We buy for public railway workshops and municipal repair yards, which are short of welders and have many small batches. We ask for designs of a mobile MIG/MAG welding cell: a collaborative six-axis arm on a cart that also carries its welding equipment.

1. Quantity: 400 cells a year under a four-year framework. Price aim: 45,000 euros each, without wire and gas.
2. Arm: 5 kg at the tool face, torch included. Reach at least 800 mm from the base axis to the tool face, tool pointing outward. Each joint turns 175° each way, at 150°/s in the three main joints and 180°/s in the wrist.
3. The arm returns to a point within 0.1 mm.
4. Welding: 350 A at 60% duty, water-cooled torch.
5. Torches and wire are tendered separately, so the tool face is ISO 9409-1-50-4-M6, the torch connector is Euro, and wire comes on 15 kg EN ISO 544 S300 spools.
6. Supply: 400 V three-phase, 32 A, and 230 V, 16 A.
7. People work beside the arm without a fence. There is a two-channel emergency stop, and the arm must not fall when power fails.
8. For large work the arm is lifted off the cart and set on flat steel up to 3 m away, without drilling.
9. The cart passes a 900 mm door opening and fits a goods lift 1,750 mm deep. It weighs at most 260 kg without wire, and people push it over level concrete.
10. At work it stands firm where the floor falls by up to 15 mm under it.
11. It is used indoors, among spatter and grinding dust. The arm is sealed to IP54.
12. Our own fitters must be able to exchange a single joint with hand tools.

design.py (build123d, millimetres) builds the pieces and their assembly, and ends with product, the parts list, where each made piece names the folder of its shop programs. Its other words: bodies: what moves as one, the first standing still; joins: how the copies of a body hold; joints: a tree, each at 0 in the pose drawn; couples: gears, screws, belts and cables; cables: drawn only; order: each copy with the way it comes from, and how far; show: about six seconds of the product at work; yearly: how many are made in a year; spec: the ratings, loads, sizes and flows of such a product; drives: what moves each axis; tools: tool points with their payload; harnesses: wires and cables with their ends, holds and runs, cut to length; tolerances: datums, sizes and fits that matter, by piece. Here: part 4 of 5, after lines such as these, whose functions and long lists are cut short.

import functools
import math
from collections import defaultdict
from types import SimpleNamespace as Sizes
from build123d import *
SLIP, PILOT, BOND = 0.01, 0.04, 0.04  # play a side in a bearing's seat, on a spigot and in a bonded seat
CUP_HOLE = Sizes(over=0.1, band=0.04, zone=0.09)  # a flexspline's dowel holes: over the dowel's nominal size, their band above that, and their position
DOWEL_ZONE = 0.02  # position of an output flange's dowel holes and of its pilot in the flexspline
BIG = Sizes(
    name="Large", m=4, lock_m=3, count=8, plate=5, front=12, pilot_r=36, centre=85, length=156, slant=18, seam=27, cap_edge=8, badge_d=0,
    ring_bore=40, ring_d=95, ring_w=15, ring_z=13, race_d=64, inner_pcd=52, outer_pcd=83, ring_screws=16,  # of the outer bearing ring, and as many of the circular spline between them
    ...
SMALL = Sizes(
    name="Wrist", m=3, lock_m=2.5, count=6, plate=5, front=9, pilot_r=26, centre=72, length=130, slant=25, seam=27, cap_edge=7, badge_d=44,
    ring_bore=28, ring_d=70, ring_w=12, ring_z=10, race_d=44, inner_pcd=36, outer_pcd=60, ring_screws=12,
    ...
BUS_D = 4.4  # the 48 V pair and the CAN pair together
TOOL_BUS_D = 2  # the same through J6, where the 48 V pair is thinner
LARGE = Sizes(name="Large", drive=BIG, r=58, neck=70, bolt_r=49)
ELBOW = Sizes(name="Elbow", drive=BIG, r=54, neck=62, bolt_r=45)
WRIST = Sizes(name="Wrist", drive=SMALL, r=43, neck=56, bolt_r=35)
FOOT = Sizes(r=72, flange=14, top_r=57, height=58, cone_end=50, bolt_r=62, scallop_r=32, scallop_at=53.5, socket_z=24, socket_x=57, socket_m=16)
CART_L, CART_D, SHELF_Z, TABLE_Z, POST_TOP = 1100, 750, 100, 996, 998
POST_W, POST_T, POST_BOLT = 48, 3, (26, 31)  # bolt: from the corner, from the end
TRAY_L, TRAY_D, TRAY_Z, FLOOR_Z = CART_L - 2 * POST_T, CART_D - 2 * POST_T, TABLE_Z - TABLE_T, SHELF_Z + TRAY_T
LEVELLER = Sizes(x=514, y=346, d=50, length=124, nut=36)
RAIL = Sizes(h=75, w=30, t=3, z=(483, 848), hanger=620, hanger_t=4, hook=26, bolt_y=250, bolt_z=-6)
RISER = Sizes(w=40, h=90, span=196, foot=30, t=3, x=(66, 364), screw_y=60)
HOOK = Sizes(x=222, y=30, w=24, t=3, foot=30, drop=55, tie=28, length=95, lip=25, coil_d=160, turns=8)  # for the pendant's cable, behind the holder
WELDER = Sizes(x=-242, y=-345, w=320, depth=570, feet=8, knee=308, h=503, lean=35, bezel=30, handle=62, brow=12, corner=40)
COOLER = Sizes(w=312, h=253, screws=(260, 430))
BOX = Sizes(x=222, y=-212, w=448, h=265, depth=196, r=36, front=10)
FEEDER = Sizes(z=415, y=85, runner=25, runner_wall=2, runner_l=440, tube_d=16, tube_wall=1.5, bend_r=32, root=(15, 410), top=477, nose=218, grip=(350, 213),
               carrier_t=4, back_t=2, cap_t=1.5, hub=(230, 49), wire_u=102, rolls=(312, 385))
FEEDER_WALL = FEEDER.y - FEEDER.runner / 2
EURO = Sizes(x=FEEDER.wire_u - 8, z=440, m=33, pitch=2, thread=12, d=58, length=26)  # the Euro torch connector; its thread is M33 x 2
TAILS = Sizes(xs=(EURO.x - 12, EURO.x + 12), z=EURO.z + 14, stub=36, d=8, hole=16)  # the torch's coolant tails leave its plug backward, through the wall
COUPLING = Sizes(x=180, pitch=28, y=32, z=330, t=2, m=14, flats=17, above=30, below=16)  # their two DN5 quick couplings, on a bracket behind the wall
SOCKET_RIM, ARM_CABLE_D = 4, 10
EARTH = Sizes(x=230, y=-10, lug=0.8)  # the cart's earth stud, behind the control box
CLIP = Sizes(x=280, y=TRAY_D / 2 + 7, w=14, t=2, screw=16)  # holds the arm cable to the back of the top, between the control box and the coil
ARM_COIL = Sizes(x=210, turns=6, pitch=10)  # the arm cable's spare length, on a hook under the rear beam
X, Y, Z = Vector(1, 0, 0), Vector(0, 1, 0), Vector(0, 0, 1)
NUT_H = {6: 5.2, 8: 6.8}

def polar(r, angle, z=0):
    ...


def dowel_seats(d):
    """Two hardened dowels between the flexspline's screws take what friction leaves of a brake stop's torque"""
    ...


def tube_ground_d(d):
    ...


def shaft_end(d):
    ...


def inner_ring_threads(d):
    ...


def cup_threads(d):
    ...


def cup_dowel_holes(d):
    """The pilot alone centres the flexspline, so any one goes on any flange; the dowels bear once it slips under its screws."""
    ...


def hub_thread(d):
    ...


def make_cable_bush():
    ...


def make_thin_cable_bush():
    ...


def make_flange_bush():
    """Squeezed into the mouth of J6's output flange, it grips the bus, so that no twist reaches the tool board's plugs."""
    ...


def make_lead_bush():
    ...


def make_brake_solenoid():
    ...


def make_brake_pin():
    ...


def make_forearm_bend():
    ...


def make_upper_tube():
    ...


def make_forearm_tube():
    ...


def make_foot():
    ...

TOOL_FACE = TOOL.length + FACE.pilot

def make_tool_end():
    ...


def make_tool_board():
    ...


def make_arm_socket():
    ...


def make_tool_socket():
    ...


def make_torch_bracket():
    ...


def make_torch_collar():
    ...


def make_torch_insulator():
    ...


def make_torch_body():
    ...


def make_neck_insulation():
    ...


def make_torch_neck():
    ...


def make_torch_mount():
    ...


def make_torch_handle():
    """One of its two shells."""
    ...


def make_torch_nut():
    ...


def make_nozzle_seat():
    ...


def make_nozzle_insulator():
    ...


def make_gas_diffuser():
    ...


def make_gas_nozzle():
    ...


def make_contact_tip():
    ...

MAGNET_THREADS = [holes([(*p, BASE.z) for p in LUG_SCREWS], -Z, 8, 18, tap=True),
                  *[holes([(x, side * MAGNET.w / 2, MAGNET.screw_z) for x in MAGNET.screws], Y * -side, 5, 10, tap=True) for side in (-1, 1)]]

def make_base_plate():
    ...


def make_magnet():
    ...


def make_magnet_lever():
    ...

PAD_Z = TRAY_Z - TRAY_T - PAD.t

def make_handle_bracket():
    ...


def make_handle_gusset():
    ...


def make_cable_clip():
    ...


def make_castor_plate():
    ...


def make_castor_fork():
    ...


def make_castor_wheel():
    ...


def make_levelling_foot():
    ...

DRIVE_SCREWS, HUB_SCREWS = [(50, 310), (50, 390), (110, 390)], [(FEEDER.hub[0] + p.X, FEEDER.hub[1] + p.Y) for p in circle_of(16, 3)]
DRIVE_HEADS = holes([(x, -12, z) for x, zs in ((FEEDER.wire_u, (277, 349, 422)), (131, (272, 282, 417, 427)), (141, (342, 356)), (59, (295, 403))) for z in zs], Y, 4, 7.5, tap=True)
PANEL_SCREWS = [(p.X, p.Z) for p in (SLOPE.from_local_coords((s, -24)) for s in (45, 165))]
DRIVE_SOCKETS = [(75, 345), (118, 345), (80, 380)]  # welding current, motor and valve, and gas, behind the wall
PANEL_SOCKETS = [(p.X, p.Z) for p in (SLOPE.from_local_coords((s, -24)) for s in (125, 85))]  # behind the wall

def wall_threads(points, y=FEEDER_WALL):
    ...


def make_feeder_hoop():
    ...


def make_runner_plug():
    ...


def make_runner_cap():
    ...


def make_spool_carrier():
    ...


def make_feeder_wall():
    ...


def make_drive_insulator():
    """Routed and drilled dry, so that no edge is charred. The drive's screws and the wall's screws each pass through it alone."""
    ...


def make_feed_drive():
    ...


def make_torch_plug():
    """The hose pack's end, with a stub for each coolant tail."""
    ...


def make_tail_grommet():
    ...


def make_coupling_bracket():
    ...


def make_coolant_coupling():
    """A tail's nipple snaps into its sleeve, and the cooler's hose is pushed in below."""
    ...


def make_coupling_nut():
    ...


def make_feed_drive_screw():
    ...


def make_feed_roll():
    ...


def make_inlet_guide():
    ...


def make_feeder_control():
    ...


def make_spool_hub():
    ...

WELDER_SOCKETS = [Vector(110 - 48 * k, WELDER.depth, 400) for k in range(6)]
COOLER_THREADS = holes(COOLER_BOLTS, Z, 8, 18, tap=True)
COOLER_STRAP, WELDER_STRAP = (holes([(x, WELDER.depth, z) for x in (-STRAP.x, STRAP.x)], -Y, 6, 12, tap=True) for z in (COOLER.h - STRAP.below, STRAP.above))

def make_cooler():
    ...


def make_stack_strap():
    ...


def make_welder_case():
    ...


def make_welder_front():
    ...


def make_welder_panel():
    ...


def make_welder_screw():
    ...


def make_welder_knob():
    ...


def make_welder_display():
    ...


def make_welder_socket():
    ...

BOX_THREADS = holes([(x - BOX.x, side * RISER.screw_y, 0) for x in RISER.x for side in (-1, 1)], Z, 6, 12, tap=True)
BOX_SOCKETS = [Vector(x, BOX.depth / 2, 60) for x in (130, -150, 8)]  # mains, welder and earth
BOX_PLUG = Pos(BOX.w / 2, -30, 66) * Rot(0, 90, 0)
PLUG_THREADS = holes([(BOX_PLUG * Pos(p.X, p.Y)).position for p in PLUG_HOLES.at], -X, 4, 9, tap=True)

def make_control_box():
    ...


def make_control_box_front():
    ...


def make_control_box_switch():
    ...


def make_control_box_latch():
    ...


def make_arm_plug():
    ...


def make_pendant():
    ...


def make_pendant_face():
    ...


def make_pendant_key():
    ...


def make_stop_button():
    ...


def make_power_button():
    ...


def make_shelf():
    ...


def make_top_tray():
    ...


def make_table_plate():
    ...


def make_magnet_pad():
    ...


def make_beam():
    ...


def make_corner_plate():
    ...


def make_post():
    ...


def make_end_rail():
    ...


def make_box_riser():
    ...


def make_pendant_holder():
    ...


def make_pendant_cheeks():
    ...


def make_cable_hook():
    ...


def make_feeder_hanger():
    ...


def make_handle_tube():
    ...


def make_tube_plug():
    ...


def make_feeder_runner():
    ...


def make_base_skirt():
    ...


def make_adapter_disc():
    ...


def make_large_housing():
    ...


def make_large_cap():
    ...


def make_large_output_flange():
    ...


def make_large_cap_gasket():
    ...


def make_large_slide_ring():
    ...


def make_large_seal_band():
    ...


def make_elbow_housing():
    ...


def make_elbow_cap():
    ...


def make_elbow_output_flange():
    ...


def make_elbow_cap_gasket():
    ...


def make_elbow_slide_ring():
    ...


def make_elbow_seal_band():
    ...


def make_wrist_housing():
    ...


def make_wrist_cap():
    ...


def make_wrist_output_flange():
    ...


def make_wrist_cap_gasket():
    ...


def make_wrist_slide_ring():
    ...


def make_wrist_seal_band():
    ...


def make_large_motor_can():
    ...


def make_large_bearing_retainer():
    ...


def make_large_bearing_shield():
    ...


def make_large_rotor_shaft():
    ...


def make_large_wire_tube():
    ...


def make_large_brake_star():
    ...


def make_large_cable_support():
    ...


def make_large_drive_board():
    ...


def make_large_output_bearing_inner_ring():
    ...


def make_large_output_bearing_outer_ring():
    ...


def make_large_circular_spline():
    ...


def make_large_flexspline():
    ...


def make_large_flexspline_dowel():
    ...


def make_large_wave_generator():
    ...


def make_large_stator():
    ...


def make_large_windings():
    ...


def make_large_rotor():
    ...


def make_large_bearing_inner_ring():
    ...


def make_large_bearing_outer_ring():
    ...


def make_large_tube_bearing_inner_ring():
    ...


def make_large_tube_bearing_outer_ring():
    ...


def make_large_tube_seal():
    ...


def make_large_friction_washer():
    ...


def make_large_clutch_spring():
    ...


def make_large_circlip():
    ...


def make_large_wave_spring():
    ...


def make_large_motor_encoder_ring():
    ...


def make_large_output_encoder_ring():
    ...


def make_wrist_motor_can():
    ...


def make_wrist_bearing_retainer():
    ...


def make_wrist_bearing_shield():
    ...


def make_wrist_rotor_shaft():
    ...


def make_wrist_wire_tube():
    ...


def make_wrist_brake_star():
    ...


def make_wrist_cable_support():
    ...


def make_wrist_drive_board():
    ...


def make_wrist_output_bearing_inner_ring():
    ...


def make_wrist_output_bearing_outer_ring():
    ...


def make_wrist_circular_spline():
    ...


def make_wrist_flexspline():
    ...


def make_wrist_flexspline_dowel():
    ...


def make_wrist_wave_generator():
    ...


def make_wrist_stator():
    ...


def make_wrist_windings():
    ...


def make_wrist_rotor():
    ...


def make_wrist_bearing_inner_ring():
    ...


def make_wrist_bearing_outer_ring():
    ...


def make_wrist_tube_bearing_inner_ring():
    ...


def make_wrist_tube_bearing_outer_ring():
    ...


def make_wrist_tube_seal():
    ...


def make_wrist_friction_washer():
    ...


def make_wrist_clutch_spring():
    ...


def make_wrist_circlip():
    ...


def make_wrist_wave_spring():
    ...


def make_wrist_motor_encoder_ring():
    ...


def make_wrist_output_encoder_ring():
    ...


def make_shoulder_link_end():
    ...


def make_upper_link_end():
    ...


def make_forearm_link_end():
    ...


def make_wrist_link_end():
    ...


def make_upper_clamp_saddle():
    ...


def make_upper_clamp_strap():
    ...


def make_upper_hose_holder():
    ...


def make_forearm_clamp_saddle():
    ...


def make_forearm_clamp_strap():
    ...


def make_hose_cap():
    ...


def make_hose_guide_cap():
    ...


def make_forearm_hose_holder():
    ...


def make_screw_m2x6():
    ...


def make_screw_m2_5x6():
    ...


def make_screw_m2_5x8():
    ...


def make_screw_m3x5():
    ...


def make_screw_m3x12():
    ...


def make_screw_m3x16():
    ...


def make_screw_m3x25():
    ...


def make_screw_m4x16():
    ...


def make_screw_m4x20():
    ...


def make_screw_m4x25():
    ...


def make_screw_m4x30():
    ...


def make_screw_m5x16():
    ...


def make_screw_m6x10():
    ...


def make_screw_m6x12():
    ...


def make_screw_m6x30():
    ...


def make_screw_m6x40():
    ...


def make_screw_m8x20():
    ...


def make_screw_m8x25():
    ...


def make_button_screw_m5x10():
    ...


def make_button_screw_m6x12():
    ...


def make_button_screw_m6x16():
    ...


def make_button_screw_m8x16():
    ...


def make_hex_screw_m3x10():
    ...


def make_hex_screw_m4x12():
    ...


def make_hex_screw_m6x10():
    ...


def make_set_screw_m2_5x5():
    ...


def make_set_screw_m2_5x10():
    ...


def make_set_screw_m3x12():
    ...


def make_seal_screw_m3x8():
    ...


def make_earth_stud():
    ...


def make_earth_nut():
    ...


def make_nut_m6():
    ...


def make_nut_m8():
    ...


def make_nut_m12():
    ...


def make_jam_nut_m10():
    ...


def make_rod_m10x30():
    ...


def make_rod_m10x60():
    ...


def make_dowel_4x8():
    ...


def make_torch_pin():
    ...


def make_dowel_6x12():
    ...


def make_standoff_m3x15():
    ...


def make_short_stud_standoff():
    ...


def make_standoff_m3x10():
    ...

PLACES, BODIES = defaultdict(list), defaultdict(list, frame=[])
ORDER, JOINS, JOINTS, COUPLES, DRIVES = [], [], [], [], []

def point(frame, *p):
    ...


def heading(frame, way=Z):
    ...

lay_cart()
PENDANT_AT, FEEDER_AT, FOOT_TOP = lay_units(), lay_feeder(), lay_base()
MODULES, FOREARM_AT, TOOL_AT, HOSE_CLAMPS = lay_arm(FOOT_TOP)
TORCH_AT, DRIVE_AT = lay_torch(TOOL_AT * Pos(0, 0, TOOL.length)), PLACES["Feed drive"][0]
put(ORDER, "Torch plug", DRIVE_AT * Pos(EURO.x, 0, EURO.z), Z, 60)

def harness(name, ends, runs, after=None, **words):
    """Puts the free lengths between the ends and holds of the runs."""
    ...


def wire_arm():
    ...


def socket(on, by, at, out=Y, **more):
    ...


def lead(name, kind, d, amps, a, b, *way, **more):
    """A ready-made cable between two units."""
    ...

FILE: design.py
def wire_cart():
    back, box_back, box_at = WELDER.y + WELDER.depth, BOX.y + BOX.depth / 2, Pos(BOX.x, BOX.y, FLOOR_Z + RISER.h)
    welder = lambda by, k: socket("Welder case-1", by, Vector(WELDER.x, WELDER.y, FLOOR_Z + COOLER.h) + WELDER_SOCKETS[k] + Y * SOCKET_RIM)
    box = lambda by, k: socket("Control box-1", by, point(box_at, BOX_SOCKETS[k] + Y * SOCKET_RIM))
    away = lambda x: {"by": "open", "at": (x, CART_D / 2 + 45, 30), "out": Z}  # mains leads, work lead and gas hose go on to their plugs, clamp and bottle
    in_post = lambda n, side, z, r: {"tie": f"Post-{n}", "at": (CART_L / 2 - POST_T - RAIL.w - r - 2, side * (CART_D / 2 - POST_T - r), z), "along": Z}
    r, clip = HOOK.coil_d / 2, PLACES["Cable clip"][0].position
    centre = point(PLACES["Cable hook"][1], 18 - HOOK.length, 0, HOOK.t / 2 + ARM_CABLE_D / 2 + 1 - HOOK.drop - r)
    spare = [centre + Vector(ARM_COIL.pitch * k / 8, p.X, p.Y) for k in range(8 * ARM_COIL.turns + 5) for p in [polar(r, 90 + 45 * k)]]  # lifted off, it lets the base go on to the work
    lead("Arm cable", "screened hybrid robot cable, 48 V, CAN and earth", ARM_CABLE_D, 8, socket("Control box-1", "heavy-duty", point(box_at * BOX_PLUG, 0, 30, 24), drawn="Arm plug-1", amps=16),
         socket("Arm socket-1", "M17", point(FOOT_TOP, 0, FOOT.socket_x + 16, FOOT.socket_z - FOOT.height)), (450, 100, 200), (403, CLIP.y, 400), (390, CLIP.y, 860), "clip",
         (200, 360, 935), (150, 300, 928), *spare, (200, 340, 795), (200, 412, 900), (235, 410, 990), (330, 350, 1050), (378, 250, 1085),
         holds={"clip": {"by": "Cable clip-1", "at": clip, "along": X}})
    top = PAD_Z - HOOK.drop + HOOK.t / 2 + 4.5
    coil = [(HOOK.x + p.X, HOOK.y - HOOK.length + 10 + 1.1 * k, top - r + p.Y) for k in range(8 * HOOK.turns + 3) for p in [polar(r, -90 - 45 * k)]]  # 4.4 m, to walk round the work with
    lead("Pendant cable", "pendant cable, 24 V, Ethernet and two stop channels", 7, 1, socket("Pendant-1", "lead", point(PENDANT_AT, 258, 190, 0), heading(PENDANT_AT, -Z)),
         socket("Control box-1", "M12", point(box_at, BOX.w / 2 + 8, 10, 104), X), (335, -110, 785), *coil, "hook", (420, -20, 955), (495, -310, 940), "upper", "lower", (520, -320, 300),
         holds={"hook": {"tie": "Cable hook-1", "at": (HOOK.x, HOOK.y + HOOK.t / 2 + 3.6, PAD_Z - HOOK.tie), "along": X}, "upper": in_post(2, -1, 780, 3.5), "lower": in_post(2, -1, 410, 3.5)})
    harness("Earth", {"box": box("screw", 2), "stud": socket("Earth stud-1", "ring M6", (EARTH.x, EARTH.y, FLOOR_Z + NUT_H[6]), -Y, row=Z)}, [["box", "stud"]], "@control box",
            wires=[["PE", "box.1", "stud.1", "2.5 mm2 green-yellow"]])
    lead("Box mains", "3x1.5 rubber mains cable", 9, 6, box("C13", 0), away(330), (340, 200, FLOOR_Z + 8), (330, CART_D / 2 - 5, FLOOR_Z + 55))
    lead("Welder interface", "screened control cable", 7, 0.2, box("M12", 1), welder("M12", 2), (20, 150, FLOOR_Z + 60), (-120, back + 50, 230), (-230, back + 70, 600))
    lead("Welder mains", "4x4 rubber mains cable", 14, 20, welder("lead", 3), away(-290), (-290, back + 130, 550))
    lead("Work lead", "welding cable H01N2-D", 15, 270, welder("lead", 4), away(-335), (-335, back + 130, 550))
    lead("Cooler supply", "3x1 rubber mains cable", 8, 1, welder("M17", 5), socket("Cooler-1", "lead", (WELDER.x - 130, back, 300)), (-375, back + 110, 520))
    drive = lambda by, k: socket("Feed drive-1", by, point(DRIVE_AT, DRIVE_SOCKETS[k][0], FEEDER_WALL, DRIVE_SOCKETS[k][1]))
    panel = lambda by, k: socket("Feeder control-1", by, point(FEEDER_AT, PANEL_SOCKETS[k][0], FEEDER_WALL, PANEL_SOCKETS[k][1]))
    cooler = lambda x: socket("Cooler-1", "fitting", (WELDER.x + x, back, FLOOR_Z + 40))
    coupling = lambda k, z, out: socket(f"Coolant coupling-{k + 1}", "fitting", point(PLACES["Coolant coupling"][k], 0, 0, z), out)
    harness("Interconnection", {"current": welder("lead", 0), "control": welder("M17", 1), "flow": cooler(90), "return": cooler(50), "drive": drive("screw", 0),
                                "panel": panel("M17", 0), "cold": coupling(0, -COUPLING.below, -Z), "warm": coupling(1, -COUPLING.below, -Z),
                                "bottle": away(-245), "gas": drive("fitting", 2)},
            [["current", (-135, back + 85, 620), "fork"], ["control", (-175, back + 105, 640), "fork"], ["flow", "tee"], ["return", "tee"], ["bottle", (-210, 385, FLOOR_Z + 60), "tee"],
             {"via": ["fork", (-125, back + 85, FLOOR_Z + 50), "tee", (400, 335, FLOOR_Z + 20), "lower", "upper"], "cover": "braid"},
             ["upper", (540, 290, 730), "drive"], ["upper", (515, 290, 690), (620, 220, 790), (770, 190, 805), "panel"],
             ["upper", (580, 310, 660), (725, 160, 670), "cold"], ["upper", (560, 270, 660), (690, 140, 670), "warm"], ["upper", (480, 300, 720), (560, 210, 830), "gas"]],
            holds={"fork": {"at": (-155, back + 85, 400), "along": Z}, "tee": {"at": (20, back + 85, FLOOR_Z + 18), "along": X}, "lower": in_post(3, 1, 300, 13), "upper": in_post(3, 1, 560, 13)},
            cables=[{"kind": "welding cable H01N2-D", "d": 15, "from": "current", "to": "drive", "amps": 270}, {"kind": "feeder control cable", "d": 8, "from": "control", "to": "panel", "amps": 4},
                    *[{"kind": "black PU hose 8x5", "d": 8, "from": a, "to": b} for a, b in (("flow", "cold"), ("return", "warm"), ("bottle", "gas"))]])
    harness("Feed motor", {"a": panel("M12 4", 1), "b": drive("lead", 1)}, [["a", point(FEEDER_AT, 190, FEEDER_WALL + 85, 370), "b"]],
            cables=[{"kind": "4x0.75 control cable", "d": 6.4, "from": "a", "to": "b",
                     "cores": [["MOTOR+", "1", "1", "brown", 3.5], ["VALVE+", "2", "2", "white", 0.3], ["MOTOR-", "3", "3", "blue", 3.5], ["VALVE-", "4", "4", "black", 0.3]]}])
    for k, (name, colour, way) in enumerate((("Flow tail", "blue", [(125, 128, 448), (185, 115, 420)]), ("Return tail", "red", [(135, 108, 442)]))):
        harness(name, {"a": socket("Torch plug-1", "fitting", point(DRIVE_AT, TAILS.xs[k], TAILS.stub, TAILS.z)), "b": coupling(k, COUPLING.above, Z)},
                [["a", *[point(FEEDER_AT, p) for p in [(TAILS.xs[k], FEEDER_WALL + 8, TAILS.z), *way]], "b"]], cables=[{"kind": f"{colour} PU hose 8x5", "d": TAILS.d, "from": "a", "to": "b"}])


wire_arm()
wire_cart()

# ---------------------------------------------------------------- what each piece is
ALU, STEEL, CAST_ALU = "aluminium 6061-T6", "mild steel S235", "aluminium A356"
ORANGE, BLACK, CART_GREY = "#ee9448 paint", "#202022 paint", "#48494b paint"
WELDER_UNIT, BOX_UNIT = "MIG/MAG inverter welding power source 350 A, 400 V three-phase", "robot control box 230 V 1200 W, with mains fuse, 48 V output with electronic fuse, delayed safety relay, 52 V brake chopper with resistor, and fan"
PENDANT_UNIT, FEED_UNIT = "teach pendant 12 inch, 24 V, with two-channel emergency stop", "four-roll wire feed drive with 24 V 80 W worm gear motor, 24 V gas valve, a four-core lead for both, and Euro socket"
CASTOR_UNIT, MAGNET_UNIT = "low heavy-duty swivel castor 92 high, top plate 86 x 76, 65 x 32 solid polyamide, 200 kg", "switchable permanent magnet 450 kg with lever and detent"
SOLENOID_UNIT = "brake pull solenoid 12 V, 2 W, sprung pin 4, stroke 3"
TORCH_UNIT = "water-cooled robot MIG/MAG torch 500 A with insulated swan neck, M8 contact tip and 2.4 m hose pack with Euro connector"


def made(folder, material, finish, **more):
    return {"folder": folder, "material": material, "finish": finish, **more}


def thread(d, pitch, z0, z1, male=True, x=0):
    return {"male": male, "d": d, "pitch": pitch, "from": [x, 0, z0], "to": [x, 0, z1]}


def tapped(*groups):
    return [{"male": False, "d": h.d, "pitch": h.pitch, "from": p, "to": p + h.way * h.depth} for h in groups for p in h.at]


def bought(name, material, finish, grams, threads=None, **more):
    return {"bought": name, "material": material, "finish": finish, "grams": grams, **({"threads": threads} if threads else {}), **more}


def in_dowel_holes(h):
    return [p + h.way * h.depth / 2 for p in h.at]


def flange_tolerances(d):
    """The flexspline's pilot and dowels run true to the output bearing's seat."""
    return {"features": [{"at": at, "position": DOWEL_ZONE} for at in ((0, d.cup_bore / 2 - SLIP, d.cup_z + 1.5), *in_dowel_holes(dowel_seats(d)))]}


def cup_tolerances(d):
    """As the flexspline is ordered: its dowel holes are placed from the face and the bore of its boss."""
    return {"datums": [polar(d.cup_pcd / 2, 360 / d.count, d.cup_z), (0, d.cup_bore / 2, d.cup_z + 1.5)],
            "features": [{"at": at, "size": [0, CUP_HOLE.band], "position": CUP_HOLE.zone} for at in in_dowel_holes(cup_dowel_holes(d))]}


def reducer_unit(d):
    return f"strain wave reducer, hollow cup component set {d.size}, high-torque grade, {d.ratio} to 1, for {d.rated} N m average torque, boss, hub and holes to order"


def dowel_unit(d):
    return f"hardened dowel pin {d.dowel.d} m6 x {d.dowel.length}, steel, ISO 8734"


def ball_unit(d):
    return f"thin section ball bearing {d.ball}-2RS, {d.journal} x {d.ball_d} x {d.ball_w}, radial clearance C3"


def roller_unit(d):
    return f"bolted crossed roller bearing {d.ring_bore} x {d.ring_d} x {d.ring_w}, sealed, bore and holes to order"


def motor_unit(d):
    return f"frameless torque motor {d.stator_d} x {d.stack}, bore {d.rotor_bore}, {d.motor_nm} N m, 48 V, wound for {d.speed * d.ratio // 6} rpm"


PIECES = {
    "Shelf": made("shelf", STEEL, CART_GREY),
    "Top tray": made("top_tray", STEEL, CART_GREY),

    "Table plate": made("table_plate", STEEL, CART_GREY),
    "Magnet pad": made("magnet_pad", STEEL, CART_GREY),
    "Beam": made("beam", STEEL, CART_GREY),
    "Corner plate": made("corner_plate", STEEL, CART_GREY),
    "Post": made("post", STEEL, CART_GREY),
    "End rail": made("end_rail", STEEL, CART_GREY),
    "Box riser": made("box_riser", STEEL, BLACK),
    "Pendant holder": made("pendant_holder", STEEL, BLACK),
    "Pendant cheeks": made("pendant_cheeks", STEEL, BLACK),
    "Cable hook": made("cable_hook", STEEL, CART_GREY),
    "Feeder hanger": made("feeder_hanger", STEEL, BLACK),
    "Handle tube": made("handle_tube", STEEL, CART_GREY),
    "Handle bracket": made("handle_bracket", STEEL, CART_GREY),
    "Handle gusset": made("handle_gusset", STEEL, CART_GREY),
    "Tube plug": bought("ribbed tube plug 28 x 2", "LDPE", "#48494b plastic", 4),
    "Cable clip": bought("rubber-lined P-clip DIN 3016, 10 x 14", "steel", "zinc steel", 6),
    "Castor plate": bought(CASTOR_UNIT, "steel", "zinc steel", 240),
    "Castor fork": bought(CASTOR_UNIT, "steel", "zinc steel", 220),
    "Castor wheel": bought(CASTOR_UNIT, "PA6", "black plastic", 110),
    "Levelling foot": bought("levelling foot M12 x 100, base 50, 450 kg", "steel", "chrome", 190, [thread(12, 1.75, 24, LEVELLER.length)]),
    "Cooler": bought("welding torch water cooler 6 L, 400 V 300 W, with pump and fan", "steel", BLACK, 20000, tapped(COOLER_THREADS, COOLER_STRAP)),
    "Stack strap": made("stack_strap", STEEL, BLACK),
    "Welder case": bought(WELDER_UNIT, "steel", "#d4d7d9 paint", 42000, tapped(WELDER_STRAP)),
    "Welder front": bought(WELDER_UNIT, "ABS", "#2c2d2f plastic", 2500),
    "Welder panel": bought(WELDER_UNIT, "steel", "#c2c3c4 paint", 300),
    "Welder knob": bought(WELDER_UNIT, "ABS", "black plastic", 5),
    "Welder screw": bought(WELDER_UNIT, "steel", "steel", 0.6),
    "Welder display": bought(WELDER_UNIT, "acrylic", "black plastic", 20),
    "Welder socket": bought(WELDER_UNIT, "brass", "chrome", 60),
    "Control box": bought(BOX_UNIT, "steel", CART_GREY, 14200, tapped(BOX_THREADS, PLUG_THREADS)),
    "Control box front": bought(BOX_UNIT, "steel", "white paint", 1000),
    "Control box switch": bought(BOX_UNIT, "ABS", "#b4b5b7 plastic", 9),
    "Control box latch": bought(BOX_UNIT, "ABS", "#b4b5b7 plastic", 9),
    "Arm plug": bought("heavy-duty plug, screw locking, 16 A", "aluminium", "#c8c9cb paint", 160),
    "Pendant": bought(PENDANT_UNIT, "ABS", "#d9dadb plastic", 1200),
    "Pendant face": bought(PENDANT_UNIT, "ABS", "#101012 plastic", 500),
    "Pendant key": bought(PENDANT_UNIT, "ABS", "#c8c9cb plastic", 1),
    "Stop button": bought(PENDANT_UNIT, "ABS", "#c8202e plastic", 40),
    "Power button": bought(PENDANT_UNIT, "ABS", "#8c8d8f plastic", 1),
    "Feeder runner": made("feeder_runner", STEEL, BLACK),
    "Runner cap": made("runner_cap", STEEL, BLACK),
    "Feeder hoop": made("feeder_hoop", STEEL, BLACK),
    "Spool carrier": made("spool_carrier", STEEL, BLACK),
    "Runner plug": bought("ribbed square tube plug 25 x 2", "LDPE", "black plastic", 4),
    "Feeder wall": made("feeder_wall", STEEL, CART_GREY),
    "Drive insulator": made("drive_insulator", "phenolic laminate", "#2a2422 plastic"),
    "Feed drive": bought(FEED_UNIT, "aluminium", BLACK, 3200, [*tapped(wall_threads(DRIVE_SCREWS), DRIVE_HEADS), thread(EURO.m, EURO.pitch, EURO.z, EURO.z + EURO.thread, x=EURO.x)]),
    "Feed roll": bought(FEED_UNIT, "steel", "steel", 70),
    "Feed drive screw": {"bought": "ISO4762 M4x6", "finish": "zinc steel"},
    "Inlet guide": bought(FEED_UNIT, "steel", "chrome", 30),
    "Torch plug": bought("Euro torch plug with two coolant tails and DN5 nipples, made up on the hose pack", "PA6-GF30", "#262628 plastic", 110, [thread(EURO.m, EURO.pitch, 0, EURO.thread, male=False)]),
    "Tail grommet": bought("rubber grommet for a 16 hole in 2 sheet, bore 12", "rubber", "black rubber", 1),
    "Coupling bracket": made("coupling_bracket", STEEL, CART_GREY),
    "Coolant coupling": bought("self-sealing coolant quick coupling DN5, bulkhead M14 x 1, push-in for 8 hose", "brass", "nickel", 52, [thread(COUPLING.m, 1, 0, -COUPLING.below)]),
    "Coupling nut": bought("bulkhead nut M14 x 1, 17 across flats", "brass", "nickel", 3.3, [thread(COUPLING.m, 1, 0, 4, male=False)]),
    "Feeder control": bought("wire feeder control unit 24 V", "ABS", "#5c5d5f plastic", 1200, tapped(wall_threads(PANEL_SCREWS))),
    "Spool hub": bought("spool hub with friction brake for 15 kg spools", "PA6", "#3c3c3e plastic", 350, tapped(wall_threads(HUB_SCREWS, FEEDER_WALL - FEEDER.carrier_t))),
    "Base plate": made("base_plate", ALU, "aluminium"),
    "Base skirt": made("base_skirt", "aluminium 5052-H32", "aluminium"),
    "Adapter disc": made("adapter_disc", ALU, "aluminium"),
    "Magnet": bought(MAGNET_UNIT, "steel", "blackened steel", 2500, tapped(*MAGNET_THREADS)),
    "Magnet lever": bought(MAGNET_UNIT, "steel", "blackened steel", 300),
    "Foot": made("foot", ALU, "aluminium"),
    "Arm socket": bought("M17 panel socket, 48 V 14 A", "brass", "nickel", 35, [thread(FOOT.socket_m, 1.5, 0, -18)]),
    "Large housing": made("large_housing", CAST_ALU, ORANGE),
    "Large cap": made("large_cap", "PC-ABS", "#28282a plastic"),
    "Large output flange": made("large_output_flange", "aluminium 7075-T6", "#28282a anodised"),
    "Large cap gasket": made("large_cap_gasket", "foam", "#28282a rubber"),
    "Large slide ring": made("large_slide_ring", "acetal (POM)", "black plastic", flexible=True),
    "Large seal band": made("large_seal_band", "rubber NBR", "black rubber"),
    "Large neck band": made("large_seal_band", "rubber NBR", "#ee9448 rubber"),
    "Elbow housing": made("elbow_housing", CAST_ALU, ORANGE),
    "Elbow cap": made("elbow_cap", "PC-ABS", "#28282a plastic"),
    "Elbow output flange": made("elbow_output_flange", "aluminium 7075-T6", "#28282a anodised"),
    "Elbow cap gasket": made("elbow_cap_gasket", "foam", "#28282a rubber"),
    "Elbow slide ring": made("elbow_slide_ring", "acetal (POM)", "black plastic", flexible=True),
    "Elbow seal band": made("elbow_seal_band", "rubber NBR", "black rubber"),
    "Elbow neck band": made("elbow_seal_band", "rubber NBR", "#ee9448 rubber"),
    "Wrist housing": made("wrist_housing", CAST_ALU, ORANGE),
    "Wrist cap": made("wrist_cap", "PC-ABS", "#28282a plastic"),
    "Wrist output flange": made("wrist_output_flange", "aluminium 7075-T6", "#28282a anodised"),
    "Wrist cap gasket": made("wrist_cap_gasket", "foam", "#28282a rubber"),
    "Wrist slide ring": made("wrist_slide_ring", "acetal (POM)", "black plastic", flexible=True),
    "Wrist seal band": made("wrist_seal_band", "rubber NBR", "black rubber"),
    "Wrist neck band": made("wrist_seal_band", "rubber NBR", "#ee9448 rubber"),
    "Large motor can": made("large_motor_can", ALU, "aluminium"),
    "Large bearing retainer": made("large_bearing_retainer", STEEL, "blackened steel"),
    "Large bearing shield": made("large_bearing_shield", ALU, "aluminium"),
    "Large rotor shaft": made("large_rotor_shaft", "alloy steel 42CrMo4", "blackened steel"),
    "Large wire tube": made("large_wire_tube", "stainless steel 304", "stainless steel"),
    "Large brake star": made("large_brake_star", "wear steel 450 HB", "blackened steel"),
    "Large friction washer": made("large_friction_washer", "phosphor bronze", "bronze"),
    "Large cable support": made("large_cable_support", "aluminium 5052-H32", "aluminium"),
    "Large drive board": made("large_drive_board", "FR4", "green"),
    "Large output bearing inner ring": bought(roller_unit(BIG), "bearing steel", "steel", BIG.grams.inner, tapped(inner_ring_threads(BIG))),
    "Large output bearing outer ring": bought(roller_unit(BIG), "bearing steel", "steel", BIG.grams.outer),
    "Large circular spline": bought(reducer_unit(BIG), "ductile iron", "steel", BIG.grams.spline),
    "Large flexspline": bought(reducer_unit(BIG), "alloy steel", "steel", BIG.grams.cup, tapped(cup_threads(BIG))),
    "Large flexspline dowel": bought(dowel_unit(BIG), "hardened steel, 60 HRC", "ground steel", 1.2),
    "Large wave generator": bought(reducer_unit(BIG), "bearing steel", "steel", BIG.grams.cam),
    "Large stator": bought(motor_unit(BIG), "laminated silicon steel", "steel", BIG.grams.stack),
    "Large windings": bought(motor_unit(BIG), "copper, potted", "copper", BIG.grams.windings),
    "Large rotor": bought(motor_unit(BIG), "steel ring with neodymium magnets", "nickel", BIG.grams.rotor),
    "Large bearing inner ring": bought(ball_unit(BIG), "bearing steel", "steel", 8),
    "Large bearing outer ring": bought(ball_unit(BIG), "bearing steel", "steel", 14),
    "Large wave spring": bought("wave spring washer 32 x 36, free height 2, 60 N", "spring steel", "steel", 0.7, flexible=True),
    "Large clutch spring": bought("disc spring 34 x 24.4 x 0.7, free height 1.8, 670 N at 1", "spring steel", "blackened steel", 2.4, flexible=True),
    "Large circlip": bought("shaft circlip DIN 471 24 x 1.2, groove 22.9 x 1.3", "spring steel", "blackened steel", 1.8),
    "Large tube bearing inner ring": bought("thin section ball bearing 6702-2RS, 15 x 21 x 4", "bearing steel", "steel", 1.2),
    "Large tube bearing outer ring": bought("thin section ball bearing 6702-2RS, 15 x 21 x 4", "bearing steel", "steel", 2.3),
    "Large tube seal": bought("shaft lip seal 15 x 21 x 3", "rubber NBR", "black rubber", 0.6),
    "Large motor encoder ring": bought("axial nonius encoder ring 34.5, 32 and 31 pole pairs, poles 1.5 wide, steel hub to order", "steel", "blackened steel", 21),
    "Large output encoder ring": bought("axial nonius encoder ring 34.5, 32 and 31 pole pairs, poles 1.5 wide, steel set screw hub", "steel", "nickel", 22, tapped(hub_thread(BIG))),
    "Wrist motor can": made("wrist_motor_can", ALU, "aluminium"),
    "Wrist bearing retainer": made("wrist_bearing_retainer", STEEL, "blackened steel"),
    "Wrist bearing shield": made("wrist_bearing_shield", ALU, "aluminium"),
    "Wrist rotor shaft": made("wrist_rotor_shaft", "alloy steel 42CrMo4", "blackened steel"),
    "Wrist wire tube": made("wrist_wire_tube", "stainless steel 304", "stainless steel"),
    "Wrist brake star": made("wrist_brake_star", "wear steel 450 HB", "blackened steel"),
    "Wrist friction washer": made("wrist_friction_washer", "phosphor bronze", "bronze"),
    "Wrist cable support": made("wrist_cable_support", "aluminium 5052-H32", "aluminium"),
    "Wrist drive board": made("wrist_drive_board", "FR4", "green"),
    "Wrist output bearing inner ring": bought(roller_unit(SMALL), "bearing steel", "steel", SMALL.grams.inner, tapped(inner_ring_threads(SMALL))),
    "Wrist output bearing outer ring": bought(roller_unit(SMALL), "bearing steel", "steel", SMALL.grams.outer),
    "Wrist circular spline": bought(reducer_unit(SMALL), "ductile iron", "steel", SMALL.grams.spline),
    "Wrist flexspline": bought(reducer_unit(SMALL), "alloy steel", "steel", SMALL.grams.cup, tapped(cup_threads(SMALL))),
    "Wrist flexspline dowel": bought(dowel_unit(SMALL), "hardened steel, 60 HRC", "ground steel", 0.44),
    "Wrist wave generator": bought(reducer_unit(SMALL), "bearing steel", "steel", SMALL.grams.cam),
    "Wrist stator": bought(motor_unit(SMALL), "laminated silicon steel", "steel", SMALL.grams.stack),
    "Wrist windings": bought(motor_unit(SMALL), "copper, potted", "copper", SMALL.grams.windings),
    "Wrist rotor": bought(motor_unit(SMALL), "steel ring with neodymium magnets", "nickel", SMALL.grams.rotor),
    "Wrist bearing inner ring": bought(ball_unit(SMALL), "bearing steel", "steel", 3),
    "Wrist bearing outer ring": bought(ball_unit(SMALL), "bearing steel", "steel", 5),
    "Wrist wave spring": bought("wave spring washer 21 x 25, free height 1.8, 30 N", "spring steel", "steel", 0.4, flexible=True),
    "Wrist clutch spring": bought("disc spring 24 x 16.4 x 0.45, free height 1.15, 205 N at 0.65", "spring steel", "blackened steel", 0.85, flexible=True),
    "Wrist circlip": bought("shaft circlip DIN 471 16 x 1, groove 15.2 x 1.1", "spring steel", "blackened steel", 0.76),
    "Wrist tube bearing inner ring": bought("thin section ball bearing 6700-2RS, 10 x 15 x 4", "bearing steel", "steel", 0.7),
    "Wrist tube bearing outer ring": bought("thin section ball bearing 6700-2RS, 10 x 15 x 4", "bearing steel", "steel", 1.3),
    "Wrist tube seal": bought("shaft lip seal 10 x 14 x 3", "rubber NBR", "black rubber", 0.3),
    "Wrist motor encoder ring": bought("axial nonius encoder ring 30, 32 and 31 pole pairs, poles 1.28 wide, steel hub to order", "steel", "blackened steel", 15),
    "Wrist output encoder ring": bought("axial nonius encoder ring 30, 32 and 31 pole pairs, poles 1.28 wide, steel set screw hub", "steel", "nickel", 17, tapped(hub_thread(SMALL))),
    "Cable bush": bought(f"slit rubber grommet for an 8 hole, bore {BUS_D}", "rubber", "black rubber", 0.4),
    "Thin cable bush": bought(f"slit rubber grommet for an 8 hole, bore {TOOL_BUS_D}", "rubber", "black rubber", 0.4),
    "Flange bush": bought(f"slit rubber strain relief bush, push-in, for a 7.5 hole, bore {TOOL_BUS_D}", "rubber", "black rubber", 0.5),
    "Lead bush": bought("nylon edge bush for an 8 hole, bore 6.8", "PA6", "black plastic", 0.1),
    "Brake solenoid": bought(SOLENOID_UNIT, "steel", "zinc steel", 9),
    "Brake pin": bought(SOLENOID_UNIT, "steel", "steel", 2),
    "Shoulder link end": made("shoulder_link_end", ALU, BLACK),
    "Upper link end": made("upper_link_end", ALU, BLACK),
    "Forearm link end": made("forearm_link_end", ALU, BLACK),
    "Wrist link end": made("wrist_link_end", ALU, BLACK),
    "Upper tube": made("upper_tube", ALU, BLACK),
    "Forearm tube": made("forearm_tube", ALU, BLACK),
    "Forearm bend": made("forearm_bend", CAST_ALU, BLACK),
    "Tool end": made("tool_end", ALU, "aluminium"),
    "Tool board": made("tool_board", "FR4", "green"),
    "Tool socket": bought("circular connector M8, 8 pins, panel, 30 V 1.5 A, with cap", "brass", "nickel", 7, [thread(8, 1, 0, -10)]),
    "Torch bracket": made("torch_bracket", ALU, "aluminium"),
    "Torch collar": made("torch_collar", ALU, "aluminium"),
    "Torch insulator": made("torch_insulator", "phenolic laminate", "#2a2422 plastic"),
    "Torch pin": bought("zirconia ceramic dowel pin 4 x 12", "ceramic", "#e4e4e4 plastic", 0.9),
    "Torch mount": bought(TORCH_UNIT, "aluminium", "aluminium", 67),
    "Torch handle": bought(TORCH_UNIT, "PA6-GF30", "#262628 plastic", 82),
    "Torch body": bought(TORCH_UNIT, "copper", "copper", 352),
    "Neck insulation": bought(TORCH_UNIT, "glass-fibre silicone laminate", "#e4e4e4 plastic", 22),
    "Torch neck": bought(TORCH_UNIT, "stainless steel", "chrome", 79),
    "Torch nut": bought(TORCH_UNIT, "PA6-GF30", "black plastic", 36),
    "Nozzle seat": bought(TORCH_UNIT, "brass", "chrome", 49),
    "Nozzle insulator": bought(TORCH_UNIT, "ceramic", "#e4e4e4 plastic", 8),
    "Gas diffuser": bought(TORCH_UNIT, "brass", "brass", 25),
    "Gas nozzle": bought(TORCH_UNIT, "copper", "chrome", 50),
    "Contact tip": bought(TORCH_UNIT, "copper", "copper", 15),
    "Upper clamp saddle": made("upper_clamp_saddle", ALU, "#28282a anodised"),
    "Upper clamp strap": made("upper_clamp_strap", ALU, "#28282a anodised"),
    "Upper hose holder": made("upper_hose_holder", ALU, "#28282a anodised"),
    "Forearm clamp saddle": made("forearm_clamp_saddle", ALU, "#28282a anodised"),
    "Forearm clamp strap": made("forearm_clamp_strap", ALU, "#28282a anodised"),
    "Forearm hose holder": made("forearm_hose_holder", ALU, "#28282a anodised"),
    "Hose cap": made("hose_cap", ALU, "#28282a anodised"),
    "Hose guide cap": made("hose_guide_cap", ALU, "#28282a anodised"),
    "Screw M2x6": {"bought": "ISO4762 M2x6", "finish": "blackened steel"},
    "Screw M2.5x6": {"bought": "ISO4762 M2.5x6", "finish": "blackened steel"},
    "Screw M2.5x8": {"bought": "ISO4762 M2.5x8", "finish": "blackened steel"},
    "Screw M3x5": {"bought": "ISO4762 M3x5", "finish": "blackened steel"},
    "Screw M3x12": {"bought": "ISO4762 M3x12", "finish": "blackened steel"},
    "Screw M3x16": {"bought": "ISO4762 M3x16", "finish": "blackened steel"},
    "Screw M3x25": {"bought": "ISO4762 M3x25 12.9", "finish": "blackened steel"},
    "Screw M4x16": {"bought": "ISO4762 M4x16", "finish": "blackened steel"},
    "Screw M4x20": {"bought": "ISO4762 M4x20", "finish": "blackened steel"},
    "Screw M4x25": {"bought": "ISO4762 M4x25 12.9", "finish": "blackened steel"},
    "Screw M4x30": {"bought": "ISO4762 M4x30 12.9", "finish": "blackened steel"},
    "Screw M5x16": {"bought": "ISO4762 M5x16", "finish": "blackened steel"},
    "Screw M6x10": {"bought": "ISO4762 M6x10"},
    "Screw M6x12": {"bought": "ISO4762 M6x12"},
    "Screw M6x30": {"bought": "ISO4762 M6x30 12.9"},
    "Screw M6x40": {"bought": "ISO4762 M6x40"},
    "Screw M8x20": {"bought": "ISO4762 M8x20"},
    "Screw M8x25": {"bought": "ISO4762 M8x25"},
    "Button screw M5x10": {"bought": "ISO7380 M5x10", "finish": "blackened steel"},
    "Button screw M6x12": {"bought": "ISO7380 M6x12"},
    "Button screw M6x16": {"bought": "ISO7380 M6x16"},
    "Button screw M8x16": {"bought": "ISO7380 M8x16", "finish": "zinc steel"},
    "Hex screw M3x10": bought("hexagon head screw M3 x 10, 8.8, with captive washer 6 x 0.5, ISO 10644 S1-S", "steel", "steel", 0.95, [thread(3, 0.5, -1, -10)]),
    "Hex screw M4x12": bought("hexagon head screw M4 x 12, 8.8, with captive washer 8 x 0.8, ISO 10644 S1-S", "steel", "steel", 2.1, [thread(4, 0.7, -1.5, -12)]),
    "Hex screw M6x10": {"bought": "ISO4017 M6x10", "finish": "zinc steel"},
    "Set screw M2.5x5": {"bought": "ISO4026 M2.5x5", "finish": "blackened steel"},
    "Set screw M2.5x10": {"bought": "ISO4026 M2.5x10", "finish": "blackened steel"},
    "Set screw M3x12": {"bought": "ISO4026 M3x12", "finish": "blackened steel"},
    "Seal screw M3x8": bought("socket cap screw M3 x 8, self-sealing under the head", "steel", "blackened steel", 0.8, [thread(3, 0.5, 0, -8)]),
    "Earth stud": {"bought": "ISO4017 M6x16"},
    "Earth nut": {"bought": "ISO4032 M6"},
    "Nut M6": {"bought": "ISO4032 M6"},
    "Nut M8": {"bought": "ISO4032 M8"},
    "Nut M12": bought("long hexagon nut DIN 6334 M12 x 36", "steel", "zinc steel", 52, [thread(12, 1.75, 0, LEVELLER.nut, male=False)]),
    "Jam nut M10": {"bought": "ISO4035 M10", "finish": "blackened steel"},
    "Rod M10x30": {"bought": "ROD M10x30"},
    "Rod M10x60": {"bought": "ROD M10x60"},
    "Dowel 4x8": {"bought": "ISO2338 4x8"},
    "Dowel 6x12": {"bought": "ISO2338 6x12"},
    "Standoff M3x15": bought("male-female hexagon standoff M3 x 15 + 10, 5.5 across flats, steel", "steel", "zinc steel", 3, [thread(3, 0.5, 0, -10), thread(3, 0.5, 15, 8, male=False)]),
    "Short stud standoff": bought("male-female hexagon standoff M3 x 15 + 5, 5.5 across flats, steel", "steel", "zinc steel", 2.8, [thread(3, 0.5, 0, -5), thread(3, 0.5, 15, 8, male=False)]),
    "Standoff M3x10": bought("male-female hexagon standoff M3 x 10 + 6, 5.5 across flats, steel", "steel", "zinc steel", 2, [thread(3, 0.5, 0, -6), thread(3, 0.5, 10, 3, male=False)]),
}


def copies(name, piece):
    return [place * piece for place in PLACES[name]]


if __name__ == "__main__":
    assembly = Compound(children=[
        *copies("Shelf", make_shelf()),  # Shelf
        *copies("Top tray", make_top_tray()),  # Top tray
        *copies("Table plate", make_table_plate()),  # Table plate
        *copies("Magnet pad", make_magnet_pad()),  # Magnet pad
        *copies("Beam", make_beam()),  # Beam
        *copies("Corner plate", make_corner_plate()),  # Corner plate
        *copies("Post", make_post()),  # Post
        *copies("End rail", make_end_rail()),  # End rail
        *copies("Box riser", make_box_riser()),  # Box riser
        *copies("Pendant holder", make_pendant_holder()),  # Pendant holder
        *copies("Pendant cheeks", make_pendant_cheeks()),  # Pendant cheeks
        *copies("Cable hook", make_cable_hook()),  # Cable hook
        *copies("Feeder hanger", make_feeder_hanger()),  # Feeder hanger
        *copies("Handle tube", make_handle_tube()),  # Handle tube
        *copies("Handle bracket", make_handle_bracket()),  # Handle bracket
        *copies("Handle gusset", make_handle_gusset()),  # Handle gusset
        *copies("Tube plug", make_tube_plug()),  # Tube plug
        *copies("Cable clip", make_cable_clip()),  # Cable clip
        *copies("Castor plate", make_castor_plate()),  # Castor plate
        *copies("Castor fork", make_castor_fork()),  # Castor fork
        *copies("Castor wheel", make_castor_wheel()),  # Castor wheel
        *copies("Levelling foot", make_levelling_foot()),  # Levelling foot
        *copies("Cooler", make_cooler()),  # Cooler
        *copies("Stack strap", make_stack_strap()),  # Stack strap
        *copies("Welder case", make_welder_case()),  # Welder case
        *copies("Welder front", make_welder_front()),  # Welder front
        *copies("Welder panel", make_welder_panel()),  # Welder panel
        *copies("Welder knob", make_welder_knob()),  # Welder knob
        *copies("Welder screw", make_welder_screw()),  # Welder screw
        *copies("Welder display", make_welder_display()),  # Welder display
        *copies("Welder socket", make_welder_socket()),  # Welder socket
        *copies("Control box", make_control_box()),  # Control box
        *copies("Control box front", make_control_box_front()),  # Control box front
        *copies("Control box switch", make_control_box_switch()),  # Control box switch
        *copies("Control box latch", make_control_box_latch()),  # Control box latch
        *copies("Arm plug", make_arm_plug()),  # Arm plug
        *copies("Pendant", make_pendant()),  # Pendant
        *copies("Pendant face", make_pendant_face()),  # Pendant face
        *copies("Pendant key", make_pendant_key()),  # Pendant key
        *copies("Stop button", make_stop_button()),  # Stop button
        *copies("Power button", make_power_button()),  # Power button
        *copies("Feeder runner", make_feeder_runner()),  # Feeder runner
        *copies("Runner cap", make_runner_cap()),  # Runner cap
        *copies("Feeder hoop", make_feeder_hoop()),  # Feeder hoop
        *copies("Spool carrier", make_spool_carrier()),  # Spool carrier
        *copies("Runner plug", make_runner_plug()),  # Runner plug
        *copies("Feeder wall", make_feeder_wall()),  # Feeder wall
        *copies("Drive insulator", make_drive_insulator()),  # Drive insulator
        *copies("Feed drive", make_feed_drive()),  # Feed drive
        *copies("Feed roll", make_feed_roll()),  # Feed roll
        *copies("Feed drive screw", make_feed_drive_screw()),  # Feed drive screw
        *copies("Inlet guide", make_inlet_guide()),  # Inlet guide
        *copies("Torch plug", make_torch_plug()),  # Torch plug
        *copies("Tail grommet", make_tail_grommet()),  # Tail grommet
        *copies("Coupling bracket", make_coupling_bracket()),  # Coupling bracket
        *copies("Coolant coupling", make_coolant_coupling()),  # Coolant coupling
        *copies("Coupling nut", make_coupling_nut()),  # Coupling nut
        *copies("Feeder control", make_feeder_control()),  # Feeder control
        *copies("Spool hub", make_spool_hub()),  # Spool hub
        *copies("Base plate", make_base_plate()),  # Base plate
        *copies("Base skirt", make_base_skirt()),  # Base skirt
        *copies("Adapter disc", make_adapter_disc()),  # Adapter disc
        *copies("Magnet", make_magnet()),  # Magnet
        *copies("Magnet lever", make_magnet_lever()),  # Magnet lever
        *copies("Foot", make_foot()),  # Foot
        *copies("Arm socket", make_arm_socket()),  # Arm socket
        *copies("Large housing", make_large_housing()),  # Large housing
        *copies("Large cap", make_large_cap()),  # Large cap
        *copies("Large output flange", make_large_output_flange()),  # Large output flange
        *copies("Large cap gasket", make_large_cap_gasket()),  # Large cap gasket
        *copies("Large slide ring", make_large_slide_ring()),  # Large slide ring
        *copies("Large seal band", make_large_seal_band()),  # Large seal band
        *copies("Large neck band", make_large_seal_band()),  # Large neck band
        *copies("Elbow housing", make_elbow_housing()),  # Elbow housing
        *copies("Elbow cap", make_elbow_cap()),  # Elbow cap
        *copies("Elbow output flange", make_elbow_output_flange()),  # Elbow output flange
        *copies("Elbow cap gasket", make_elbow_cap_gasket()),  # Elbow cap gasket
        *copies("Elbow slide ring", make_elbow_slide_ring()),  # Elbow slide ring
        *copies("Elbow seal band", make_elbow_seal_band()),  # Elbow seal band
        *copies("Elbow neck band", make_elbow_seal_band()),  # Elbow neck band
        *copies("Wrist housing", make_wrist_housing()),  # Wrist housing
        *copies("Wrist cap", make_wrist_cap()),  # Wrist cap
        *copies("Wrist output flange", make_wrist_output_flange()),  # Wrist output flange
        *copies("Wrist cap gasket", make_wrist_cap_gasket()),  # Wrist cap gasket
        *copies("Wrist slide ring", make_wrist_slide_ring()),  # Wrist slide ring
        *copies("Wrist seal band", make_wrist_seal_band()),  # Wrist seal band
        *copies("Wrist neck band", make_wrist_seal_band()),  # Wrist neck band
        *copies("Large motor can", make_large_motor_can()),  # Large motor can
        *copies("Large bearing retainer", make_large_bearing_retainer()),  # Large bearing retainer
        *copies("Large bearing shield", make_large_bearing_shield()),  # Large bearing shield
        *copies("Large rotor shaft", make_large_rotor_shaft()),  # Large rotor shaft
        *copies("Large wire tube", make_large_wire_tube()),  # Large wire tube
        *copies("Large brake star", make_large_brake_star()),  # Large brake star
        *copies("Large friction washer", make_large_friction_washer()),  # Large friction washer
        *copies("Large cable support", make_large_cable_support()),  # Large cable support
        *copies("Large drive board", make_large_drive_board()),  # Large drive board
        *copies("Large output bearing inner ring", make_large_output_bearing_inner_ring()),  # Large output bearing inner ring
        *copies("Large output bearing outer ring", make_large_output_bearing_outer_ring()),  # Large output bearing outer ring
        *copies("Large circular spline", make_large_circular_spline()),  # Large circular spline
        *copies("Large flexspline", make_large_flexspline()),  # Large flexspline
        *copies("Large flexspline dowel", make_large_flexspline_dowel()),  # Large flexspline dowel
        *copies("Large wave generator", make_large_wave_generator()),  # Large wave generator
        *copies("Large stator", make_large_stator()),  # Large stator
        *copies("Large windings", make_large_windings()),  # Large windings
        *copies("Large rotor", make_large_rotor()),  # Large rotor
        *copies("Large bearing inner ring", make_large_bearing_inner_ring()),  # Large bearing inner ring
        *copies("Large bearing outer ring", make_large_bearing_outer_ring()),  # Large bearing outer ring
        *copies("Large wave spring", make_large_wave_spring()),  # Large wave spring
        *copies("Large clutch spring", make_large_clutch_spring()),  # Large clutch spring
        *copies("Large circlip", make_large_circlip()),  # Large circlip
        *copies("Large tube bearing inner ring", make_large_tube_bearing_inner_ring()),  # Large tube bearing inner ring
        *copies("Large tube bearing outer ring", make_large_tube_bearing_outer_ring()),  # Large tube bearing outer ring
        *copies("Large tube seal", make_large_tube_seal()),  # Large tube seal
        *copies("Large motor encoder ring", make_large_motor_encoder_ring()),  # Large motor encoder ring
        *copies("Large output encoder ring", make_large_output_encoder_ring()),  # Large output encoder ring
        *copies("Wrist motor can", make_wrist_motor_can()),  # Wrist motor can
        *copies("Wrist bearing retainer", make_wrist_bearing_retainer()),  # Wrist bearing retainer
        *copies("Wrist bearing shield", make_wrist_bearing_shield()),  # Wrist bearing shield
        *copies("Wrist rotor shaft", make_wrist_rotor_shaft()),  # Wrist rotor shaft
        *copies("Wrist wire tube", make_wrist_wire_tube()),  # Wrist wire tube
        *copies("Wrist brake star", make_wrist_brake_star()),  # Wrist brake star
        *copies("Wrist friction washer", make_wrist_friction_washer()),  # Wrist friction washer
        *copies("Wrist cable support", make_wrist_cable_support()),  # Wrist cable support
        *copies("Wrist drive board", make_wrist_drive_board()),  # Wrist drive board
        *copies("Wrist output bearing inner ring", make_wrist_output_bearing_inner_ring()),  # Wrist output bearing inner ring
        *copies("Wrist output bearing outer ring", make_wrist_output_bearing_outer_ring()),  # Wrist output bearing outer ring
        *copies("Wrist circular spline", make_wrist_circular_spline()),  # Wrist circular spline
        *copies("Wrist flexspline", make_wrist_flexspline()),  # Wrist flexspline
        *copies("Wrist flexspline dowel", make_wrist_flexspline_dowel()),  # Wrist flexspline dowel
        *copies("Wrist wave generator", make_wrist_wave_generator()),  # Wrist wave generator
        *copies("Wrist stator", make_wrist_stator()),  # Wrist stator
        *copies("Wrist windings", make_wrist_windings()),  # Wrist windings
        *copies("Wrist rotor", make_wrist_rotor()),  # Wrist rotor
        *copies("Wrist bearing inner ring", make_wrist_bearing_inner_ring()),  # Wrist bearing inner ring
        *copies("Wrist bearing outer ring", make_wrist_bearing_outer_ring()),  # Wrist bearing outer ring
        *copies("Wrist wave spring", make_wrist_wave_spring()),  # Wrist wave spring
        *copies("Wrist clutch spring", make_wrist_clutch_spring()),  # Wrist clutch spring
        *copies("Wrist circlip", make_wrist_circlip()),  # Wrist circlip
        *copies("Wrist tube bearing inner ring", make_wrist_tube_bearing_inner_ring()),  # Wrist tube bearing inner ring
        *copies("Wrist tube bearing outer ring", make_wrist_tube_bearing_outer_ring()),  # Wrist tube bearing outer ring
        *copies("Wrist tube seal", make_wrist_tube_seal()),  # Wrist tube seal
        *copies("Wrist motor encoder ring", make_wrist_motor_encoder_ring()),  # Wrist motor encoder ring
        *copies("Wrist output encoder ring", make_wrist_output_encoder_ring()),  # Wrist output encoder ring
        *copies("Cable bush", make_cable_bush()),  # Cable bush
        *copies("Thin cable bush", make_thin_cable_bush()),  # Thin cable bush
        *copies("Flange bush", make_flange_bush()),  # Flange bush
        *copies("Lead bush", make_lead_bush()),  # Lead bush
        *copies("Brake solenoid", make_brake_solenoid()),  # Brake solenoid
        *copies("Brake pin", make_brake_pin()),  # Brake pin
        *copies("Shoulder link end", make_shoulder_link_end()),  # Shoulder link end
        *copies("Upper link end", make_upper_link_end()),  # Upper link end
        *copies("Forearm link end", make_forearm_link_end()),  # Forearm link end
        *copies("Wrist link end", make_wrist_link_end()),  # Wrist link end
        *copies("Upper tube", make_upper_tube()),  # Upper tube
        *copies("Forearm tube", make_forearm_tube()),  # Forearm tube
        *copies("Forearm bend", make_forearm_bend()),  # Forearm bend
        *copies("Tool end", make_tool_end()),  # Tool end
        *copies("Tool board", make_tool_board()),  # Tool board
        *copies("Tool socket", make_tool_socket()),  # Tool socket
        *copies("Torch bracket", make_torch_bracket()),  # Torch bracket
        *copies("Torch collar", make_torch_collar()),  # Torch collar
        *copies("Torch insulator", make_torch_insulator()),  # Torch insulator
        *copies("Torch pin", make_torch_pin()),  # Torch pin
        *copies("Torch mount", make_torch_mount()),  # Torch mount
        *copies("Torch handle", make_torch_handle()),  # Torch handle
        *copies("Torch body", make_torch_body()),  # Torch body
        *copies("Neck insulation", make_neck_insulation()),  # Neck insulation
        *copies("Torch neck", make_torch_neck()),  # Torch neck
        *copies("Torch nut", make_torch_nut()),  # Torch nut
        *copies("Nozzle seat", make_nozzle_seat()),  # Nozzle seat
        *copies("Nozzle insulator", make_nozzle_insulator()),  # Nozzle insulator
        *copies("Gas diffuser", make_gas_diffuser()),  # Gas diffuser
        *copies("Gas nozzle", make_gas_nozzle()),  # Gas nozzle
        *copies("Contact tip", make_contact_tip()),  # Contact tip
        *copies("Upper clamp saddle", make_upper_clamp_saddle()),  # Upper clamp saddle
        *copies("Upper clamp strap", make_upper_clamp_strap()),  # Upper clamp strap
        *copies("Upper hose holder", make_upper_hose_holder()),  # Upper hose holder
        *copies("Forearm clamp saddle", make_forearm_clamp_saddle()),  # Forearm clamp saddle
        *copies("Forearm clamp strap", make_forearm_clamp_strap()),  # Forearm clamp strap
        *copies("Forearm hose holder", make_forearm_hose_holder()),  # Forearm hose holder
        *copies("Hose cap", make_hose_cap()),  # Hose cap
        *copies("Hose guide cap", make_hose_guide_cap()),  # Hose guide cap
        *copies("Screw M2x6", make_screw_m2x6()),  # Screw M2x6

        *copies("Screw M2.5x6", make_screw_m2_5x6()),  # Screw M2.5x6
        *copies("Screw M2.5x8", make_screw_m2_5x8()),  # Screw M2.5x8
        *copies("Screw M3x5", make_screw_m3x5()),  # Screw M3x5
        *copies("Screw M3x12", make_screw_m3x12()),  # Screw M3x12
        *copies("Screw M3x16", make_screw_m3x16()),  # Screw M3x16
        *copies("Screw M3x25", make_screw_m3x25()),  # Screw M3x25
        *copies("Screw M4x16", make_screw_m4x16()),  # Screw M4x16
        *copies("Screw M4x20", make_screw_m4x20()),  # Screw M4x20
        *copies("Screw M4x25", make_screw_m4x25()),  # Screw M4x25
        *copies("Screw M4x30", make_screw_m4x30()),  # Screw M4x30
        *copies("Screw M5x16", make_screw_m5x16()),  # Screw M5x16
        *copies("Screw M6x10", make_screw_m6x10()),  # Screw M6x10
        *copies("Screw M6x12", make_screw_m6x12()),  # Screw M6x12
        *copies("Screw M6x30", make_screw_m6x30()),  # Screw M6x30
        *copies("Screw M6x40", make_screw_m6x40()),  # Screw M6x40
        *copies("Screw M8x20", make_screw_m8x20()),  # Screw M8x20
        *copies("Screw M8x25", make_screw_m8x25()),  # Screw M8x25
        *copies("Button screw M5x10", make_button_screw_m5x10()),  # Button screw M5x10
        *copies("Button screw M6x12", make_button_screw_m6x12()),  # Button screw M6x12
        *copies("Button screw M6x16", make_button_screw_m6x16()),  # Button screw M6x16
        *copies("Button screw M8x16", make_button_screw_m8x16()),  # Button screw M8x16
        *copies("Hex screw M3x10", make_hex_screw_m3x10()),  # Hex screw M3x10
        *copies("Hex screw M4x12", make_hex_screw_m4x12()),  # Hex screw M4x12
        *copies("Hex screw M6x10", make_hex_screw_m6x10()),  # Hex screw M6x10
        *copies("Set screw M2.5x5", make_set_screw_m2_5x5()),  # Set screw M2.5x5
        *copies("Set screw M2.5x10", make_set_screw_m2_5x10()),  # Set screw M2.5x10
        *copies("Set screw M3x12", make_set_screw_m3x12()),  # Set screw M3x12
        *copies("Seal screw M3x8", make_seal_screw_m3x8()),  # Seal screw M3x8
        *copies("Earth stud", make_earth_stud()),  # Earth stud
        *copies("Earth nut", make_earth_nut()),  # Earth nut
        *copies("Nut M6", make_nut_m6()),  # Nut M6
        *copies("Nut M8", make_nut_m8()),  # Nut M8
        *copies("Nut M12", make_nut_m12()),  # Nut M12
        *copies("Jam nut M10", make_jam_nut_m10()),  # Jam nut M10
        *copies("Rod M10x30", make_rod_m10x30()),  # Rod M10x30
        *copies("Rod M10x60", make_rod_m10x60()),  # Rod M10x60
        *copies("Dowel 4x8", make_dowel_4x8()),  # Dowel 4x8
        *copies("Dowel 6x12", make_dowel_6x12()),  # Dowel 6x12
        *copies("Standoff M3x15", make_standoff_m3x15()),  # Standoff M3x15
        *copies("Short stud standoff", make_short_stud_standoff()),  # Short stud standoff
        *copies("Standoff M3x10", make_standoff_m3x10()),  # Standoff M3x10
    ])

product = {
    "name": "Collaborative welding robot cart",
    "yearly": 400,
    "pieces": PIECES,
    "bodies": dict(BODIES),
    "joins": JOINS,
    "tolerances": {**{f"{s.name} output flange": flange_tolerances(s.drive) for s in (LARGE, ELBOW, WRIST)},
                   **{f"{d.name} flexspline": cup_tolerances(d) for d in (BIG, SMALL)},
                   **{f"{d.name} wire tube": {"features": [{"at": (-tube_ground_d(d) / 2, 0, shaft_end(d)), "size": "h6"}]} for d in (BIG, SMALL)}},
    "joints": sorted(JOINTS, key=lambda joint: len(joint["name"]) > 2),  # the bare arm's travel; the controller's zones keep torch and hose off arm and cart
    "couples": COUPLES,
    "drives": DRIVES,
    "tools": [{"on": "Tool end-1", "at": point(TOOL_AT, 0, 0, TOOL_FACE), "payload_kg": 5}],
